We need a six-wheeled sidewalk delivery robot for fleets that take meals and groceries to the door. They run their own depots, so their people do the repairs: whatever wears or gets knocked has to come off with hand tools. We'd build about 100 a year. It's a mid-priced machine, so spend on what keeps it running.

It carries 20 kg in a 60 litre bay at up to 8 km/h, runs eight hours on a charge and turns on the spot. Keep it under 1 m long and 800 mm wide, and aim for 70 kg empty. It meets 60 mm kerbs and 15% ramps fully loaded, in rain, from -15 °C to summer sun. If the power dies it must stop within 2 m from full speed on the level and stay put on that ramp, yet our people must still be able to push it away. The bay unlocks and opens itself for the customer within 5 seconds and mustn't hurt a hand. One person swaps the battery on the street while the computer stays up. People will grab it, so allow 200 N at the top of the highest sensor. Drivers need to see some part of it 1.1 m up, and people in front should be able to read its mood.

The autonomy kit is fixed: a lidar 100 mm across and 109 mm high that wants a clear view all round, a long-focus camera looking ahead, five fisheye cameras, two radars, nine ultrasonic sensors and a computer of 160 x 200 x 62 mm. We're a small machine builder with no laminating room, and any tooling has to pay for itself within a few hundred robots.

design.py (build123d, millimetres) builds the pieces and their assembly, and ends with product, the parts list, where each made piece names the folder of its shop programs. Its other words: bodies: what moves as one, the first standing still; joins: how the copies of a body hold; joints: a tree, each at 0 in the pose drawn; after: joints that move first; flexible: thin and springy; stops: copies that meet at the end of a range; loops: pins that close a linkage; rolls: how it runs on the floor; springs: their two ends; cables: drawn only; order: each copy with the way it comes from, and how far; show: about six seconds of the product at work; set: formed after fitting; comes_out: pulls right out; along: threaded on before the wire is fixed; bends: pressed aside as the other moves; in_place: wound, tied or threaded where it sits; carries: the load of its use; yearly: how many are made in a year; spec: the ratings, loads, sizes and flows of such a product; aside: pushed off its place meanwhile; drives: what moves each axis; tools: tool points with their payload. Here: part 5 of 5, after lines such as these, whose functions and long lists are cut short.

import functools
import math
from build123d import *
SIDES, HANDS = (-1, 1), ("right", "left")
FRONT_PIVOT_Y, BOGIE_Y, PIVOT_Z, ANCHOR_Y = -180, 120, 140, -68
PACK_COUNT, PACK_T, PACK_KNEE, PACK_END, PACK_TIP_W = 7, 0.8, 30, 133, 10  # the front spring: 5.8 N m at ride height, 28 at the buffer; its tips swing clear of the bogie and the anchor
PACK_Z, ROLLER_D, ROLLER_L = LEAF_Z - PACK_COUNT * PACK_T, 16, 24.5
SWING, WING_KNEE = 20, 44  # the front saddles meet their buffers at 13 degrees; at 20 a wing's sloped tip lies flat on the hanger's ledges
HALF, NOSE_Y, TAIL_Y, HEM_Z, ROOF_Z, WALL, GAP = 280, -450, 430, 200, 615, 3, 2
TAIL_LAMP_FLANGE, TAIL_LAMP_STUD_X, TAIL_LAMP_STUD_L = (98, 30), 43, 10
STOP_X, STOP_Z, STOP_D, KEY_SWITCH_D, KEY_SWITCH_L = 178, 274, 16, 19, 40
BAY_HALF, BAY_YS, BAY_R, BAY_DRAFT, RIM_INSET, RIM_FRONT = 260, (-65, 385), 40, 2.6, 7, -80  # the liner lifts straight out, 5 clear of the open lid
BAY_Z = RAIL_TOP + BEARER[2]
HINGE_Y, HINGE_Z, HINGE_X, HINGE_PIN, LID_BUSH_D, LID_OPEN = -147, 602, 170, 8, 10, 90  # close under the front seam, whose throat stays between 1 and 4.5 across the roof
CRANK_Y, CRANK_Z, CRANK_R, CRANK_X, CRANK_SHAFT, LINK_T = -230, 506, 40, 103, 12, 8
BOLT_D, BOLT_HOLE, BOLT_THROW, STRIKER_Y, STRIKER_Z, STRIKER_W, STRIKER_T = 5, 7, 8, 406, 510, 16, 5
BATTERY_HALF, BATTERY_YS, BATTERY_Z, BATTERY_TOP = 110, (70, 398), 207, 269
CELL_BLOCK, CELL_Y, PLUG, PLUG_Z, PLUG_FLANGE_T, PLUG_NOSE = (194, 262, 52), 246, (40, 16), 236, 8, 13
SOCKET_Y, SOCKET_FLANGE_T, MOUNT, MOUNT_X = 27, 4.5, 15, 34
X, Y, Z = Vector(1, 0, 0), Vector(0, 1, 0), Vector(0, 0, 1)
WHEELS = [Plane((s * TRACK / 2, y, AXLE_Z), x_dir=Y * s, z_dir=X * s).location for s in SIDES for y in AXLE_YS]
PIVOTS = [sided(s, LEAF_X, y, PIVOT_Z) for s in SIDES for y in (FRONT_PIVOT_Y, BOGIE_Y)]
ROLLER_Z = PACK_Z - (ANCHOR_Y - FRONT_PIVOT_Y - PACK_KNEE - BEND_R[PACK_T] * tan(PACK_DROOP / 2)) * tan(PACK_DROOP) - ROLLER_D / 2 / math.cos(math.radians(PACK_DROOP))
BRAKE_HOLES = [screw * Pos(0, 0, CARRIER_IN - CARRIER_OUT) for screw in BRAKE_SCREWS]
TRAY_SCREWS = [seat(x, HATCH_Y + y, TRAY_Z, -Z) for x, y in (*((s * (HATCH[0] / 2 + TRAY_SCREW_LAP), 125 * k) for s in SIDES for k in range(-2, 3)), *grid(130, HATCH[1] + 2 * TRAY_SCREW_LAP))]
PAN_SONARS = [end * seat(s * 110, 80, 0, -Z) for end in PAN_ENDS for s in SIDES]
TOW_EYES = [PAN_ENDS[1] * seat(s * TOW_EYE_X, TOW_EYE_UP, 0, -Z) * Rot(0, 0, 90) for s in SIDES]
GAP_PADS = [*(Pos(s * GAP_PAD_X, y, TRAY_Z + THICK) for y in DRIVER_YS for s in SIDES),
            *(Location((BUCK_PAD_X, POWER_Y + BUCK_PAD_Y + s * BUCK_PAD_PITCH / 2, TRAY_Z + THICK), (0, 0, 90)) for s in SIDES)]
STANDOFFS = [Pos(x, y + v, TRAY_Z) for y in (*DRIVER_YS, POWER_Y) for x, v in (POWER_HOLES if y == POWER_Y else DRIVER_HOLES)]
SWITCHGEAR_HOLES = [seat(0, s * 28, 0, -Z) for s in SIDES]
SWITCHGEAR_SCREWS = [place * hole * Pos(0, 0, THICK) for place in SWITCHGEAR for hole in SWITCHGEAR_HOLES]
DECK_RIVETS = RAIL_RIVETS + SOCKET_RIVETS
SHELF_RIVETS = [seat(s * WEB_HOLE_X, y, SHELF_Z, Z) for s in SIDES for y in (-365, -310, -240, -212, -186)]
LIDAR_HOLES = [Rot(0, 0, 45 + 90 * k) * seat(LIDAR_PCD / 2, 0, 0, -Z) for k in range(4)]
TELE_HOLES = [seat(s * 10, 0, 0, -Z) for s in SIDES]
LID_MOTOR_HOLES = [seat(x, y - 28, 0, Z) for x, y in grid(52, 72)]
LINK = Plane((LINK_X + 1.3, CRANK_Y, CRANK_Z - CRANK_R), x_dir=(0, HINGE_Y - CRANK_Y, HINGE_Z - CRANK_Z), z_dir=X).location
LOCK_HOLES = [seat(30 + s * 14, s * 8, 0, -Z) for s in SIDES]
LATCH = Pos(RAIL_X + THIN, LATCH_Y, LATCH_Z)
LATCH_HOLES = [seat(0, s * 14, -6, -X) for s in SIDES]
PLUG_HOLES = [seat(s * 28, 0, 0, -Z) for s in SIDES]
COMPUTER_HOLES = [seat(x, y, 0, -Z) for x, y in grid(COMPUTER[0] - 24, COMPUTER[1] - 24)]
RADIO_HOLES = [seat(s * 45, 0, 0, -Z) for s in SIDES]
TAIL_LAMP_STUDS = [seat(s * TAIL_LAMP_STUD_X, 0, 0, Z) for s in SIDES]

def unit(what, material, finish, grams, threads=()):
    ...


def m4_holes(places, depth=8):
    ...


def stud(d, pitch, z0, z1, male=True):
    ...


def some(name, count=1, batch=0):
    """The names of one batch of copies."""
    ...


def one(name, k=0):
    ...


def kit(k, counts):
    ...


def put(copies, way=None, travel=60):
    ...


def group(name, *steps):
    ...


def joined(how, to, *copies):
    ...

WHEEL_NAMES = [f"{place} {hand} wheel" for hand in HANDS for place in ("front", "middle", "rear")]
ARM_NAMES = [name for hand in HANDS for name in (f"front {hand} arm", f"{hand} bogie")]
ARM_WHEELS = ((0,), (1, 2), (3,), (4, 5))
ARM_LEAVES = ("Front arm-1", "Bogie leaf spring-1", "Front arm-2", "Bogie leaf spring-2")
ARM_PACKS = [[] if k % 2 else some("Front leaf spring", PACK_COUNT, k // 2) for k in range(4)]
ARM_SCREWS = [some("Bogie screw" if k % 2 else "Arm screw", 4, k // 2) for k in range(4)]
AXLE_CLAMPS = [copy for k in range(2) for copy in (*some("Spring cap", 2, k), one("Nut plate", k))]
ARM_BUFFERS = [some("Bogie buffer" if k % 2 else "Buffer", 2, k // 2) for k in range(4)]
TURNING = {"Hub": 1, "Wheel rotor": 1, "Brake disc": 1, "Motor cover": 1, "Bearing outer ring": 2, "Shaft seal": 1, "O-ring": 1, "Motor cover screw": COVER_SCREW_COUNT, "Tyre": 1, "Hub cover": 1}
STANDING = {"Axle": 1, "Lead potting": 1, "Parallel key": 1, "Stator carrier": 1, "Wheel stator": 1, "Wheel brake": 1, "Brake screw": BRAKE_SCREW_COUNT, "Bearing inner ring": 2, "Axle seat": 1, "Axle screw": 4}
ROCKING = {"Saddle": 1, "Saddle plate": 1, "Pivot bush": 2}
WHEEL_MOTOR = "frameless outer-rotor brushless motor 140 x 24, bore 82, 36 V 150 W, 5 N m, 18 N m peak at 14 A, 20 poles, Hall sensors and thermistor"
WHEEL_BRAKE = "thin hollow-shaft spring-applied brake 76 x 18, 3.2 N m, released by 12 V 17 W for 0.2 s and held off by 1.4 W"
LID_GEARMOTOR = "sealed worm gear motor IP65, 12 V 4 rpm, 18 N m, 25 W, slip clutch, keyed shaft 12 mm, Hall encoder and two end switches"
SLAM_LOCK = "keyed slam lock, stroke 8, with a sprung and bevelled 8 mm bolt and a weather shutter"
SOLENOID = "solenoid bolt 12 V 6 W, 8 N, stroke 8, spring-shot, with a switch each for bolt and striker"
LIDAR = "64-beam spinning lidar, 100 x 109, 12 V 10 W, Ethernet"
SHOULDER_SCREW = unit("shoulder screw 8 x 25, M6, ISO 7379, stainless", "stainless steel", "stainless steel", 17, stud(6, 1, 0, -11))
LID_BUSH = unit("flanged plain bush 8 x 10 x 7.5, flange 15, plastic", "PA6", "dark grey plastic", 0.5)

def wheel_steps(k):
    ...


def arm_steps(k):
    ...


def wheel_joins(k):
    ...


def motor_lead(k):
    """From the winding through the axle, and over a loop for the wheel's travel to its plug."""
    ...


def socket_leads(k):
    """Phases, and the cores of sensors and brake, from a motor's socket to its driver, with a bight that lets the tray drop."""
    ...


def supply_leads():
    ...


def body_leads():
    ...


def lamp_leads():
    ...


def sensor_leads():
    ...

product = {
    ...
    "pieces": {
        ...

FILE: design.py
        "Parallel key": unit("parallel key DIN 6885 A 5 x 5 x 12", "steel C45", "steel", 2),
        "Shaft seal": unit("rotary shaft seal 17 x 30 x 7, type A, nbr", "rubber NBR", "black rubber", 7.4),
        "Pivot bush": unit("flanged plain bush 20 x 23 x 16.5, flange 30, plastic", "PA6", "dark grey plastic", 3),
        "Hinge bush": LID_BUSH,
        "Link bush": LID_BUSH,
        "Hinge pin": SHOULDER_SCREW,
        "Link pin": unit("shoulder screw 8 x 10, M6, ISO 7379, stainless", "stainless steel", "stainless steel", 11, stud(6, 1, 0, -11)),
        "Roller pin": SHOULDER_SCREW,
        "Buffer": unit("polyurethane rubber stop buffer 25 x 25, 80 Shore A, stud M6 x 10", "polyurethane rubber", "black rubber", 22, stud(6, 1, 0, -10)),
        "Bogie buffer": unit("polyurethane rubber spring buffer 25 x 35, 70 Shore A, 80 N/mm, stroke 14, stud M6 x 10", "polyurethane rubber", "black rubber", 28, stud(6, 1, 0, -10)),
        "Socket mount": unit("rubber mount 15 x 15, 55 Shore A, stud M4 x 10 and tapped M4", "rubber NR", "black rubber", 6, stud(4, 0.7, 0, -10) + stud(4, 0.7, MOUNT, MOUNT - 4.5, male=False)),
        "Wheel stator": unit(WHEEL_MOTOR, "electrical steel and copper", "copper", 900),
        "Wheel rotor": unit(WHEEL_MOTOR, "steel and NdFeB", "steel", 520),
        "Wheel brake": unit(WHEEL_BRAKE, "steel", "zinc steel", 330, m4_holes(BRAKE_HOLES)),
        "Brake disc": unit(WHEEL_BRAKE, "steel with friction linings", "steel", 25),
        "Lid motor": unit(LID_GEARMOTOR, "zinc and steel", "zinc steel", 900, m4_holes(LID_MOTOR_HOLES)),
        "Lid motor shaft": unit(LID_GEARMOTOR, "steel", "steel", 45),
        "Lock solenoid": unit(SOLENOID, "steel", "zinc steel", 130, m4_holes(LOCK_HOLES)),
        "Lock plunger": unit(SOLENOID, "stainless steel", "stainless steel", 5),
        "Battery lock": unit(SLAM_LOCK, "zinc", "chrome", 150, m4_holes(LATCH_HOLES)),
        "Battery latch": unit(SLAM_LOCK, "stainless steel", "stainless steel", 9),
        "Cell pack": unit("lithium-ion battery pack 10S10P, 36 V 32 Ah, with fuse, thermistor, heater and a protection board (BMS) that reports charge and temperature by UART", "lithium cells", "blue plastic", 5600),
        "Backup battery": unit("lithium-ion battery pack 7S1P of 18650 cells, 25.2 V 2.5 Ah, with protection board (BMS), thermistor and adhesive pad", "lithium cells", "blue plastic", 370),
        "Battery socket": unit("blind-mate drawer socket 2 + 6 poles, 60 V 100 A, sealed to IP67 when mated", "PBT-GF30 V0", "black plastic", 45),
        "Battery plug": unit("blind-mate drawer plug 2 + 6 poles, 60 V 100 A, touch-proof, IP67 with flange seal", "PBT-GF30 V0", "black plastic", 50, m4_holes(PLUG_HOLES, PLUG_FLANGE_T - 1)),
        "Contactor": unit("sealed DC contactor 60 V 100 A, coil 12 V, with a precharge resistor that is switched in only by the coil's supply", "PA6-GF30", "black plastic", 190, m4_holes(SWITCHGEAR_HOLES)),
        "Main fuse": unit("fuse holder with MIDI fuse 58 V 60 A", "PA6-GF30", "black plastic", 55, m4_holes(SWITCHGEAR_HOLES)),
        "Fuse block": unit("fuse block with two feeds and a negative bar, blade fuses 58 V: 3 x 30 A and 10 A", "PA6-GF30", "black plastic", 85, m4_holes(SWITCHGEAR_HOLES)),
        "Brake resistor": unit("thick-film power resistor 2.4 ohm, 600 W on a heat sink, 1000 W for 10 s, with thermal paste", "PBT-GF30 and alumina", "black plastic", 85, m4_holes(SWITCHGEAR_HOLES)),
        "Pinch strip": unit("sealed ribbon switch 5 x 2, closes at 10 N, self-adhesive, with keyed plug and 8k2 end resistor, 1.6 m", "TPE", "black rubber", 22),
        "Corner pinch strip": unit("sealed miniature switching edge 3 x 2, closes at 10 N, self-adhesive, with keyed plugs, 650 long", "TPE", "#e9e9ee rubber", 5),
        "Stop button": unit("sealed emergency stop button IP67, 16 mm, low 30 mm head, 2 NC", "PA6", "red plastic", 25, stud(STOP_D, 1, 0, -12)),
        "Stop button nut": unit("panel nut M16 x 1", "PA6", "grey plastic", 2, stud(STOP_D, 1, 0, 4, male=False)),
        "Key switch": unit("sealed key switch IP67, 19 mm, three positions with the middle off, 2 NO, 48 V", "stainless steel", "stainless steel", 40, stud(KEY_SWITCH_D, 1, 0, -14)),
        "Key switch nut": unit("panel nut M19 x 1", "stainless steel", "stainless steel", 3, stud(KEY_SWITCH_D, 1, 0, 3, male=False)),
        "Computer": unit("sealed ARM computer IP65, cooled by its fins, 12 V 30 W, a second 12 V input that feeds its ports, six camera inputs, Ethernet, two CAN, RS-485, audio out", "aluminium", "dark grey paint", 2300, m4_holes(COMPUTER_HOLES)),
        "Navigation unit": unit("sealed satellite receiver IP67 with inertial unit, LTE and Wi-Fi router, 12 V 6 W", "aluminium", "dark grey paint", 330, m4_holes(RADIO_HOLES)),
        "Antenna": unit("GNSS, LTE and Wi-Fi antenna, self-adhesive", "ASA", "black plastic", 90),
        "Speaker": unit("speaker 40 mm, 8 ohm, 1 W", "steel", "zinc steel", 14),
        "Lidar": unit(LIDAR, "aluminium", "#171927 plastic", 740, m4_holes(LIDAR_HOLES)),
        "Lidar cap": unit(LIDAR, "aluminium", "aluminium", 110),
        "Radar": unit("77 GHz radar module 38 x 38, 12 V 2 W, CAN, with sealed keyed plug", "PBT-GF30", "black plastic", 35),
        "Fisheye camera": unit("sealed fisheye camera module, 190 degrees, 1 W, with keyed coaxial plug", "aluminium", "black plastic", 25),
        "Long-focus camera": unit("sealed long-focus camera module, 30 degrees, coaxial, 1 W", "aluminium", "black plastic", 60, m4_holes(TELE_HOLES)),
        "Ultrasonic sensor": unit("potted ultrasonic sensor 18 mm, 12 V, RS-485, with sealed keyed plug", "PBT-GF30", "#2c2d33 plastic", 12),
        "Tail lamp": unit("LED tail lamp 12 V 1 W, 98 x 30, with flange seal, two studs M4 x 10 and sealed keyed plug", "PC", "#b01818 plastic", 35,
                          [{**thread, "male": True} for thread in m4_holes(TAIL_LAMP_STUDS, TAIL_LAMP_STUD_L)]),
        "Light band": unit("flexible LED light strip 6 x 10, 12 V 8 W, 1.65 m", "PVC", "#ffffff plastic", 130),
        "Flag lamp": unit("LED stick 6 x 100, 12 V 1 W", "PC", "white plastic", 5),
        "Mast": unit("pultruded glass-fibre tube 8 x 5, 548 long", "glass-fibre epoxy", "#45464c plastic", 32),
        "Lid seal": unit("soft hollow seal profile 9 x 11.5, 0.04 N/mm at most at 1.5 squeeze, self-adhesive, ends joined", "rubber EPDM", "black rubber", 102),
        "Glazing tape": unit("double-sided acrylic foam tape 21 x 0.4", "foam", "black foam", 9),
        "Slide strip": unit("self-adhesive sliding strip 20 x 2, 310 long", "PA6", "white plastic", 13),
        "Guide strip": unit("self-adhesive sliding strip 20 x 3, 310 long", "PA6", "white plastic", 20),
        "Eye film": unit("opal diffuser film 0.3, self-adhesive, 81 x 81", "PET", "#ffffff plastic", 1.5),
        "Thermal pad": unit("soft thermal gap pad 26 x 30 x 6, 3 W/mK, self-adhesive", "silicone", "grey rubber", 10),
    },
    "bodies": {
        "chassis": ["Pan-1"],
        **{name: [ARM_LEAVES[k], *ARM_PACKS[k], *ARM_SCREWS[k], *kit(k, ROCKING), *(copy for n in ARM_WHEELS[k] for copy in (AXLE_CLAMPS[n], *kit(n, STANDING)))] for k, name in enumerate(ARM_NAMES)},
        **{name: kit(k, TURNING) for k, name in enumerate(WHEEL_NAMES)},
        "lid": ["Link pin-2", *kit(0, {"Lid": 1, "Lid core": 1, "Lid lining": 1, "Striker": 1, "Striker block": 1, "Striker insert": 2, "Striker screw": 2, "Hinge bar": 1, "Hinge knuckle": 2, "Lid lever": 1, "Knuckle screw": 6, "Hinge pin": 2,
                                       "Hinge tape": 1, "Lid rib": 2, "Rib screw": 4, "Lining washer": 6, "Lining screw": 6})],
        "lid crank": ["Lid motor shaft-1", "Crank-1", "Crank set screw-1", "Link pin-1"],
        "lid link": ["Link-1", *some("Link bush", 2)],
        "lid bolt": ["Lock plunger-1"],
        "battery bolt": ["Battery latch-1"],
        "battery": kit(0, {"Battery sleeve": 1, "Cell pack": 1, "Battery gasket": 2, "Battery nose": 1, "Battery bezel": 1, "Battery screw": 8, "Battery plug": 1, "Plug screw": 2}),
    },
    "joins": [
        *(join for k in range(6) for join in wheel_joins(k)),
        *(join for k in range(4) for join in joined("press", one("Saddle", k), *some("Pivot bush", 2, k))),
        # Nuts, studs and standoffs are clinched into the sheet, and the knurled inserts are set hot; bushes and dowels are sold oversize and drawn at their seats' size
        *joined("press", "Pan-1", *some("Clinch nut", 10)),
        *joined("press", "Service tray-1", *some("Standoff", len(STANDOFFS)), *some("Strap stud", 4)),
        *joined("press", "Right rail-1", *some("Clinch nut", 2, 5), one("Clinch nut", 14)),
        *joined("press", "Left rail-1", *some("Clinch nut", 2, 6), one("Clinch nut", 15)),
        *joined("press", "Bulkhead-1", *some("Clinch nut", 4, 4)),
        *joined("press", "Rear frame-1", *some("Clinch nut", 4, 5)),
        *([copy, host, "press"] for copy, host in zip(some("Threaded insert", 6), (*some("Nose foot", 2), "Right camera panel-1", "Left camera panel-1", *["Flag base-1"] * 2))),
        *([one("Hinge bush", k), one("Hinge post", k % 2), "press"] for k in range(4)),
        *([one("Lid stop pin", k), one("Hinge post", k), "press"] for k in range(2)),
        *joined("press", "Link-1", *some("Link bush", 2)),
        *joined("press", "Turret post-1", *some("Post dowel", 2)),
        *joined("glue", "Pan-1", *some("Ultrasonic sensor", 9)[5:], *some("Seam sealant", 2)),
        # The next two are no structural bonds: these pieces are set in wet sealant, and screws and rivets carry the load
        *joined("glue", "Pan-1", "Deck-1", *some("Hanger", 4), *some("Hanger backing plate", 4), *some("Spring anchor", 2), *some("Tow eye", 2), *some("Rivet nut", len(TRAY_SCREWS))),
        *joined("glue", "Deck-1", *some("Deck rivet", len(DECK_RIVETS)), *some("Web rivet", 6)[2:], *some("Bulkhead rivet", 4)),
        *joined("glue", "Service tray-1", *some("Thermal pad", len(GAP_PADS)), "Backup battery-1", "Tray gasket-1"),
        *joined("glue", "Backup battery-1", "Backup pad-1"),
        *joined("glue", "Deck-1", "Speaker-1", *some("Slide strip", 2), *some("Splash strip", 2)),
        *([strip, host, "glue"] for strip, host in (("Guide strip-1", "Right rail-1"), ("Guide strip-2", "Left rail-1"))),
        *joined("glue", "Battery sleeve-1", "Cell pack-1"),
        *joined("glue", "Battery stop-1", *some("Battery stop pad", 2)),
        *joined("glue", "Turret shelf-1", "Antenna-1", "Shelf grommet-1"),
        *joined("glue", "Right panel-1", *some("Panel boss", 6), "Flag backing plate-1", "Light band-1"),
        *joined("glue", "Left panel-1", *some("Panel boss", 6, 1), "Light band-1"),
        *joined("glue", "Tail panel-1", *some("Panel boss", 4, 3), *some("Ultrasonic sensor", 5)[2:], "Fisheye camera-4"),
        *joined("glue", "Cargo liner-1", "Lid seal-1"),
        *joined("glue", "Light band-1", "Pinch strip-1"),
        *joined("glue", "Cowl-1", "Corner pinch strip-1"),
        *joined("glue", "Hinge tape-1", "Hinge bar-1", "Lid-1"),
        *joined("glue", "Lid-1", "Lid core-1", "Lid lining-1", "Striker block-1"),
        *joined("press", "Striker block-1", *some("Striker insert", 2)),
        *joined("glue", "Lid core-1", "Lid lining-1"),
        *joined("glue", "Nose-1", *some("Nose foot", 2), "Right camera panel-1", "Left camera panel-1", "Right lamp lens-1", "Left lamp lens-1", "Roof seal-1"),
        *joined("glue", "Glazing tape-1", "Nose-1", "Face frame-1", "Face window-1"),
        *joined("glue", "Face window-1", "Camera bezel-1", *some("Sonar bezel", 2)),

        *joined("glue", "Eye grid-1", "Face frame-1", *some("Eye film", 2)),
        *([one("Fisheye camera", k), host, "glue"] for k, host in ((0, "Camera bezel-1"), (1, "Right camera panel-1"), (2, "Left camera panel-1"), (4, "Turret hood-1"))),
        *([one("Ultrasonic sensor", k), one("Sonar bezel", k), "glue"] for k in range(2)),
        *joined("glue", "Turret base-1", *some("Radar", 2), "Turret gasket-1"),
        *joined("press", "Turret hood-1", "Lidar seal-1"),
        *joined("glue", "Mast-1", "Flag base-1", "Flag-1"),
        *joined("glue", "Right frame-1", "Flag grommet-1"),
        *joined("glue", "Flag-1", "Flag lamp-1"),
    ],
    "joints": [
        *({"name": name, "type": "hinge", "on": "chassis", "moves": name, "at": list(PIVOTS[k].position), "axis": [1, 0, 0], "range": [-SWING, SWING]} for k, name in enumerate(ARM_NAMES)),
        *({"name": WHEEL_NAMES[n], "type": "hinge", "on": name, "moves": WHEEL_NAMES[n], "at": list(WHEELS[n].position), "axis": [1, 0, 0]} for name, wheels in zip(ARM_NAMES, ARM_WHEELS) for n in wheels),
        {"name": "lid bolt", "type": "slide", "on": "chassis", "moves": "lid bolt", "at": [0, STRIKER_Y, STRIKER_Z], "axis": [1, 0, 0], "range": [0, BOLT_THROW]},
        {"name": "lid crank", "type": "hinge", "on": "chassis", "moves": "lid crank", "at": [CRANK_X, CRANK_Y, CRANK_Z], "axis": [1, 0, 0], "range": [0, LID_OPEN], "after": {"lid bolt": BOLT_THROW}},
        {"name": "lid link", "type": "hinge", "on": "lid crank", "moves": "lid link", "at": list(LINK.position), "axis": [1, 0, 0]},
        {"name": "lid", "type": "hinge", "on": "chassis", "moves": "lid", "at": [0, HINGE_Y, HINGE_Z], "axis": [1, 0, 0], "range": [0, LID_OPEN], "after": {"lid bolt": BOLT_THROW}},
        {"name": "battery bolt", "type": "slide", "on": "chassis", "moves": "battery bolt", "at": list(LATCH.position), "axis": [1, 0, 0], "range": [0, BOLT_THROW]},
        {"name": "battery", "type": "slide", "on": "chassis", "moves": "battery", "at": [0, BATTERY_YS[0], PLUG_Z], "axis": [0, 1, 0], "range": [0, 300], "comes_out": True, "after": {"battery bolt": BOLT_THROW}},
    ],
    "springs": [  # the tips aren't fixed: they roll 12 mm over the roller, and lift off it as the wheel drops
        {"copy": blade, "from": [ARM_NAMES[k], [PIVOTS[k].position.X, FRONT_PIVOT_Y, PACK_Z + (n + 0.5) * PACK_T]], "to": ["chassis", [PIVOTS[k].position.X, ANCHOR_Y, ROLLER_Z + ROLLER_D / 2 + (n + 0.5) * PACK_T]]}
        for k, pack in enumerate(ARM_PACKS) for n, blade in enumerate(pack)
    ],
    "loops": [{"between": ["lid link", "lid"], "at": [LINK.position.X, HINGE_Y, HINGE_Z - CRANK_R], "axis": [1, 0, 0]}],
    "bends": [[buffer, one("Saddle", k)] for k, pair in enumerate(ARM_BUFFERS) for buffer in pair],
    "stops": [
        *({"joint": name, "at": s * SWING, "between": [one("Saddle", k), one("Hanger", k)]} for k, name in enumerate(ARM_NAMES) for s in SIDES),
        {"joint": "battery", "at": 0, "between": ["Battery nose-1", "Battery stop pad-1"]},
    ],
    "drives": [
        *({"joint": name, "by": [one("Wheel stator", k), one("Wheel rotor", k)], "rated": 5, "peak": 18, "speed": 1240, "brake": True} for k, name in enumerate(WHEEL_NAMES)),  # 8 km/h
        {"joint": "lid crank", "by": ["Lid motor-1", "Lid motor shaft-1"], "rated": 18, "peak": 18, "speed": 24, "brake": True},  # no brake: the worm locks itself, and its clutch slips at 30 N m
        {"joint": "lid bolt", "by": ["Lock solenoid-1", "Lock plunger-1"], "rated": 8, "peak": 12, "speed": 80},  # the lid's motor presses the seal while the bolt moves
    ],
    "rolls": {"along": [0, -1, 0], "wheels": [[name, one("Tyre", k)] for k, name in enumerate(WHEEL_NAMES)]},
    "tools": [{"on": "Cargo liner-1", "at": [0, sum(BAY_YS) / 2, BAY_Z + WALL], "payload_kg": 20}],
    "carries": [{"on": ["Cargo liner-1"], "newtons": 200}],
    "spec": {"grams": 70000, "volts": 36, "watts": 140, "run_hours": 8},
    # Rails
    #   Battery, 36 V, 60 A peak: cell pack, drawer plug and socket, main fuse, and on 10 mm2 to the contactor and the fuse block, whose 10 A way feeds the power board.
    #   Backup, 25 V: it lies under the main pack's cut-off, so its diode conducts only when that pack is spent or out. The power board charges it, and switches it off with the rails.
    #   Key, 1 mA: either pack, through the key switch in the tail (body_leads). At ON or PUSH it starts the power board's converters; at OFF they stop, once the computer has shut down.
    #   Drive, 36 V, 25 A rated: contactor, and a 30 A fuse and a pair of 4 mm2 leads for each of the three wheel driver boards, which make their own 12 V and 3.3 V.
    #   Computer, 12 V, 5 A for a load of 2.5: power board, which switches it off and on if the computer hangs.
    #   Sensors, 12 V, 5 A for a load of 2.5: power board. The computer's ports pass it on to lidar, radars, cameras, ultrasonic sensors and navigation unit.
    #   Body, 12 V, 5 A: power board, with a fuse each for lamps, head lamps and lock. Face, 5 V, 1 A: power board.
    #   Run, 12 V, 2.5 A: the body rail through the watchdog's switch and the stop button's NC contact (body_leads). It feeds the contactor's coil and the lid's bridge,
    #   and on the drivers' bus lead it lets the brakes lift: without it the wheels lose their drive and are braked, and the lid stands.
    #   Push, 12 V, 3 A: the body rail, from either pack, on the drivers' bus lead while the key is at PUSH. With the contactor open and whatever the stop button does,
    #   the drivers lift the six brakes in turn, and set them again over 5 km/h. The backup holds them off for four hours, while the robot is wheeled or towed by its eyes.
    # Loads
    #   Wheel motors, 14 A peak, with Hall sensors and thermistor, and wheel brakes, 1.4 A to lift: a bridge and a switch each on their axle's driver board (motor_lead, socket_leads).
    #   Brake resistors, 19 A: each driver board's chopper switches one on over 44.6 V, when the pack takes no charge (supply_leads). The tray takes their heat:
    #   400 W, the steepest descent at 8 km/h, for a minute, and after that the drivers slow the robot.
    #   Lid motor, 2 A, with encoder and end switches: H-bridge on the power board; it closes with a third of that up to the last 3 mm,
    #   and backs off, opening or closing, when a pinch strip is touched (body_leads).
    #   Lid lock, 0.5 A, with bolt and striker switches: low-side switch on the power board (body_leads). The main pack's BMS: its UART (supply_leads).
    #   Head lamps, face, light band, tail lamps and flag: power board (lamp_leads). Sensors and speaker: the computer's ports (sensor_leads). There is no fan.
    "cables": [*(lead for k in range(6) for lead in (motor_lead(k), *socket_leads(k))), *supply_leads(), *body_leads(), *lamp_leads(), *sensor_leads()],
    "order": [
        put("Pan-1"), put(some("Clinch nut", 10), -Z, 20), put(some("Rivet nut", len(TRAY_SCREWS)), -Z, 20), {**put(some("Seam sealant", 2)), "in_place": "poured"},
        *(step for k, s in enumerate(SIDES) for step in (*(put([one("Motor socket", n), one("Motor plug", n)], X * s) for n in range(3 * k, 3 * k + 3)), put(some("Socket nut", 3, k), -X * s, 30),
                                                         put(one("Spring anchor", k), X * s), put(some("Anchor screw", 2, k), -X * s, 30))),
        *(put(one("Ultrasonic sensor", 5 + k), Plane(place).z_dir) for k, place in enumerate(PAN_SONARS)),
        put(some("Tow eye", 2), Plane(TOW_EYES[0]).z_dir), put(some("Tow eye nut", 2), -Plane(TOW_EYES[0]).z_dir, 30),
        *(step for k in range(6) for step in wheel_steps(k)),
        *(step for k in range(4) for step in arm_steps(k)),
        group("tray", put("Service tray-1"), put([*some("Standoff", len(STANDOFFS)), *some("Strap stud", 4)], -Z, 20), put([*some("Thermal pad", len(GAP_PADS)), "Tray gasket-1"], Z),
              put([*some("Wheel driver board", 3), "Power board-1"], Z), put(some("Board screw", len(STANDOFFS)), Z), put(["Contactor-1", "Main fuse-1", "Fuse block-1", *some("Brake resistor", 3), "Backup battery-1"], Z),
              *(put(some(name, len(SWITCHGEAR_SCREWS)), -Z) for name in ("Tray washer", "Switchgear screw")), put("Backup pad-1", Z), put("Backup strap-1", Z), put(some("Strap nut", 4), Z)),
        group("left rail", put("Left rail-1"), put([*some("Clinch nut", 2, 6), one("Clinch nut", 15)], -Z, 20), put(["Guide strip-2", "Top guide-2"], -X), put(some("Guide screw", 4, 1), X),
              put(["Battery lock-1", "Battery latch-1"], X), put(some("Lock screw", 2, 1), -X)),
        group("right rail", put("Right rail-1"), put([*some("Clinch nut", 2, 5), one("Clinch nut", 14)], -Z, 20), put(["Guide strip-1", "Top guide-1"], X), put(some("Guide screw", 4), -X)),
        group("socket", put("Socket bracket-1"), put(some("Socket mount", 2), Y), put(some("Mount nut", 2), -Y), put("Battery socket-1", Y), put(some("Socket screw", 2), Y)),
        group("right web", put("Right web-1"), put("Computer-1", -X), put(some("Computer screw", 4), X)),
        group("left web", put("Left web-1"), put("Navigation unit-1", X), put(some("Navigation screw", 2), -X), put(["Lid motor-1", "Lid motor shaft-1"], -X), put(some("Lid motor screw", 4), X),
              put("Crank-1", X), put("Crank set screw-1", Z)),
        group("bulkhead", put("Bulkhead-1"), put(some("Clinch nut", 4, 4), -Y, 20)),
        group("rear frame", put("Rear frame-1"), put(some("Clinch nut", 4, 5), Y, 20)),
        group("frame", put("Deck-1"), *(put([one("Loom gland", k), one("Gland insert", k)], Z) for k in range(2)), put(some("Gland nut", 2), -Z), put("Pressure vent-1", Z), put("Vent nut-1", -Z),
              put([*some("Slide strip", 2), *some("Splash strip", 2), "Speaker-1"], Z), put("@bulkhead", Z), put(some("Bulkhead rivet", 4), -Z),
              *(put("@" + name, Z) for name in ("left rail", "right rail", "socket", "left web")), put("@right web", -Y),
              put(some("Deck rivet", len(DECK_RIVETS)), -Z), put(some("Web rivet", 6)[2:], -Z), put(some("Web rivet", 2), Y, 30), put("Gutter-1", Y), put(some("Gutter rivet", 2), Y),
              {"put": ["Battery stop-1"], "path": [[0, 11.5, 0], [0, 0, 100]]}, *(put(some("Battery stop screw", 3, k), X * s, 30) for k, s in enumerate(SIDES)), put(some("Battery stop pad", 2), Z),
              put("@rear frame", Z), put(some("Rail screw", 2), Z), put(["Right frame-1", "Left frame-1"], Z, 280), {"put": some("Frame screw", 4), "path": [[0, 130, 0], [0, 0, 300]]}, put(some("Corner screw", 4), -Y),
              put(["Lock solenoid-1", "Lock plunger-1"], -Y), put(some("Lock screw", 2), Y)),
        put("@frame", Z, 100), {"put": some("Deck screw", 10)[1::5], "path": [[0, 0, 30], [0, 50, 0], [0, 0, 300]]},
        put([copy for k, copy in enumerate(some("Deck screw", 10)) if k % 5 != 1], Z, 30), put("@tray", -Z, 80), put(some("Tray screw", len(TRAY_SCREWS)), -Z),
        group("turret bracket", put("Turret post-1"), put(some("Post dowel", 2), -Z), put("Lidar plate-1", Z), put(some("Lidar plate screw", 2), Z), put(["Lidar-1", "Lidar cap-1"], Z),
              put(some("Lidar screw", 4), -Z), put("Long-focus camera-1", -Y), put(some("Camera screw", 2), Y), put("Turret shelf-1", -Z), put(some("Post screw", 2), -Z),
              put([*some("Cowl pillar", 2), "Antenna-1", "Shelf grommet-1"], Z), put(some("Pillar screw", 2), -Z)),
        group("tail", put("Tail panel-1"), put([*some("Panel boss", 4, 3), "Fisheye camera-4"], -Y), put([*some("Tail lamp", 2), *some("Ultrasonic sensor", 5)[2:], "Stop button-1", "Key switch-1"], Y),
              put(some("Tail lamp washer", 4), -Y), put(["Stop button nut-1", "Key switch nut-1", *some("Tail lamp nut", 4)], -Y)),
        put("@tail", Y), put(some("Panel washer", 4, 3), -Y), put(some("Panel screw", 4, 3), -Y),
        group("right side", put("Right panel-1"), put([*some("Panel boss", 6), "Flag backing plate-1"], X)),
        group("left side", put("Left panel-1"), put(some("Panel boss", 6, 1), -X)),
        *(step for k, s in enumerate(SIDES) for step in ({"put": [f"@{HANDS[k]} side"], "path": [[0, 0, 38], [s * 120, 0, 0]]},
                                                         *({"put": some(name, 6, k), "path": [[-s * 80, 0, 0], [0, 60, 0], [0, 0, 260]]} for name in ("Panel washer", "Panel screw")))),
        group("flag", put("Flag base-1"), put(some("Threaded insert", 2, 2), X), put("Mast-1", Z, 100), put("Flag lamp-1", Z), put("Flag-1", Z, 150)),
        put("Flag grommet-1", X, 30), put("@flag", -X), put(some("Flag screw", 2), X),
        put(some("Bay bearer", 2), Z, 280),
        put("Cargo liner-1", Z, 280), put(some("Liner washer", 4), Z), put(some("Liner screw", 4), Z), put("Light band-1", Z), put(["Pinch strip-1", "Lid seal-1"], Z),
        group("link", put("Link-1"), put(some("Link bush", 2), -X)),
        group("hinge", put("Hinge bar-1"), put("Lid lever-1", -Z), put(some("Knuckle screw", 2, 2), Z), put("@link", X), put("Link pin-2", X), put(some("Hinge knuckle", 2), -Z), put(some("Knuckle screw", 4), Z),
              put(some("Lid rib", 2), -Z), put(some("Rib screw", 4), Z), put("Hinge tape-1", Z),
              *(step for k, s in enumerate(SIDES) for step in (group(f"{HANDS[k]} post", put(one("Hinge post", k)), put(one("Hinge bush", k), -X), put(one("Hinge bush", k + 2), X), put(one("Lid stop pin", k), -X * s)),
                                                               put(f"@{HANDS[k]} post", X * s), put(one("Hinge pin", k), X * s)))),
        group("striker block", put("Striker block-1"), put(some("Striker insert", 2), -Z)),
        group("lid", put("Lid-1"), put("@hinge", -Z, 100), put("Lid core-1", -Z, 100), put("@striker block", -Z), put("Lid lining-1", -Z, 100),
              put(some("Lining washer", 6), -Z), put(some("Lining screw", 6), -Z), put("Striker-1", -Z), put(some("Striker screw", 2), -Z)),
        put("@turret bracket", Z, 100), put(some("Shelf rivet", len(SHELF_RIVETS)), Z),
        {"put": ["@lid"], "path": [[0, 0, 40], list(Plane(LINK).x_dir * 150)], "aside": {"Lock plunger-1": [BOLT_THROW, 0, 0]}}, put(some("Hinge washer", 4), -Z, 30), put(some("Hinge screw", 4), -Z, 30),
        put("Link pin-1", X, 30),
        group("eyes", put("Eye grid-1"), put(some("Eye film", 2), -Y), put("Face board-1", Y), put(some("Face board screw", 4), Y), put("Face frame-1", -Y)),
        group("face", put("Face window-1"), put(["Camera bezel-1", *some("Sonar bezel", 2)], Y), put("Fisheye camera-1", Y), put(some("Ultrasonic sensor", 2), -Y)),
        group("nose", put("Nose-1"), put("Glazing tape-1", Y, 300), put("@eyes", Y, 300), put(some("Nose foot", 2), Y), put("@face", -Y),
              *(step for k, s in enumerate(SIDES) for step in (put([f"{HANDS[k].title()} camera panel-1", f"{HANDS[k].title()} lamp lens-1"], -X * s), put([one("Fisheye camera", k + 1), one("Lamp board", k)], -X * s),
                                                               put(some("Lamp screw", 2, k), -X * s))),
              put(some("Threaded insert", 2), -Z), put(some("Threaded insert", 2, 1), Z)),
        put("@nose", -Y, 320), *(put(some(name, 2, k), Z * s) for k, s in enumerate(SIDES) for name in ("Nose washer", "Nose screw")), put("Roof seal-1", Z, 300),
        group("cowl", put("Cowl-1"), put("Corner pinch strip-1", Y)),
        group("turret base", put("Turret base-1"), put("Turret gasket-1", -Z)),
        put("@cowl", Z, 320), put("@turret base", Z, 300), put(some("Turret screw", 2), Z),
        *(step for k, s in enumerate(SIDES) for step in (put(one("Radar", k), X * s), {"put": [f"{HANDS[k].title()} pod-1"], "path": [[s * 35, 0, 0], [0, 0, 100]]})),
        group("hood", put("Turret hood-1"), put("Fisheye camera-5", -Y, 30), put("Lidar seal-1", Z)), put("@hood", Z, 260), put(some("Turret cover screw", 4), Y, 14),
        group("battery nose", put("Battery nose-1"), put("Battery plug-1", -Y), put(some("Plug screw", 2), Y), put("Battery gasket-1", Y)),
        group("battery", put("Battery sleeve-1"), put("Cell pack-1", Y, 300), put("@battery nose", -Y), put(some("Battery screw", 4), -Y),
              put("Battery gasket-2", Y), put("Battery bezel-1", Y), put(some("Battery screw", 4, 1), Y)),
        {**put("@battery", Y, 400), "aside": {"Battery latch-1": [BOLT_THROW, 0, 0]}},  # the pack's nose pushes the bevelled bolt back
    ],
    "show": [
        {"move": {"roll": 300, **dict.fromkeys(ARM_NAMES[::2], -10)}, "seconds": 0.9},
        {"move": {"roll": 600, **dict.fromkeys(ARM_NAMES[::2], 0)}, "seconds": 0.9},
        {"move": {"lid bolt": BOLT_THROW}, "seconds": 0.2},
        {"move": {"lid crank": LID_OPEN}, "seconds": 3.6},
        {"move": {"lid crank": 0}, "seconds": 3.6},
        {"move": {"lid bolt": 0}, "seconds": 0.2},
        {"move": {"roll": 0}, "seconds": 1.2},
    ],
}
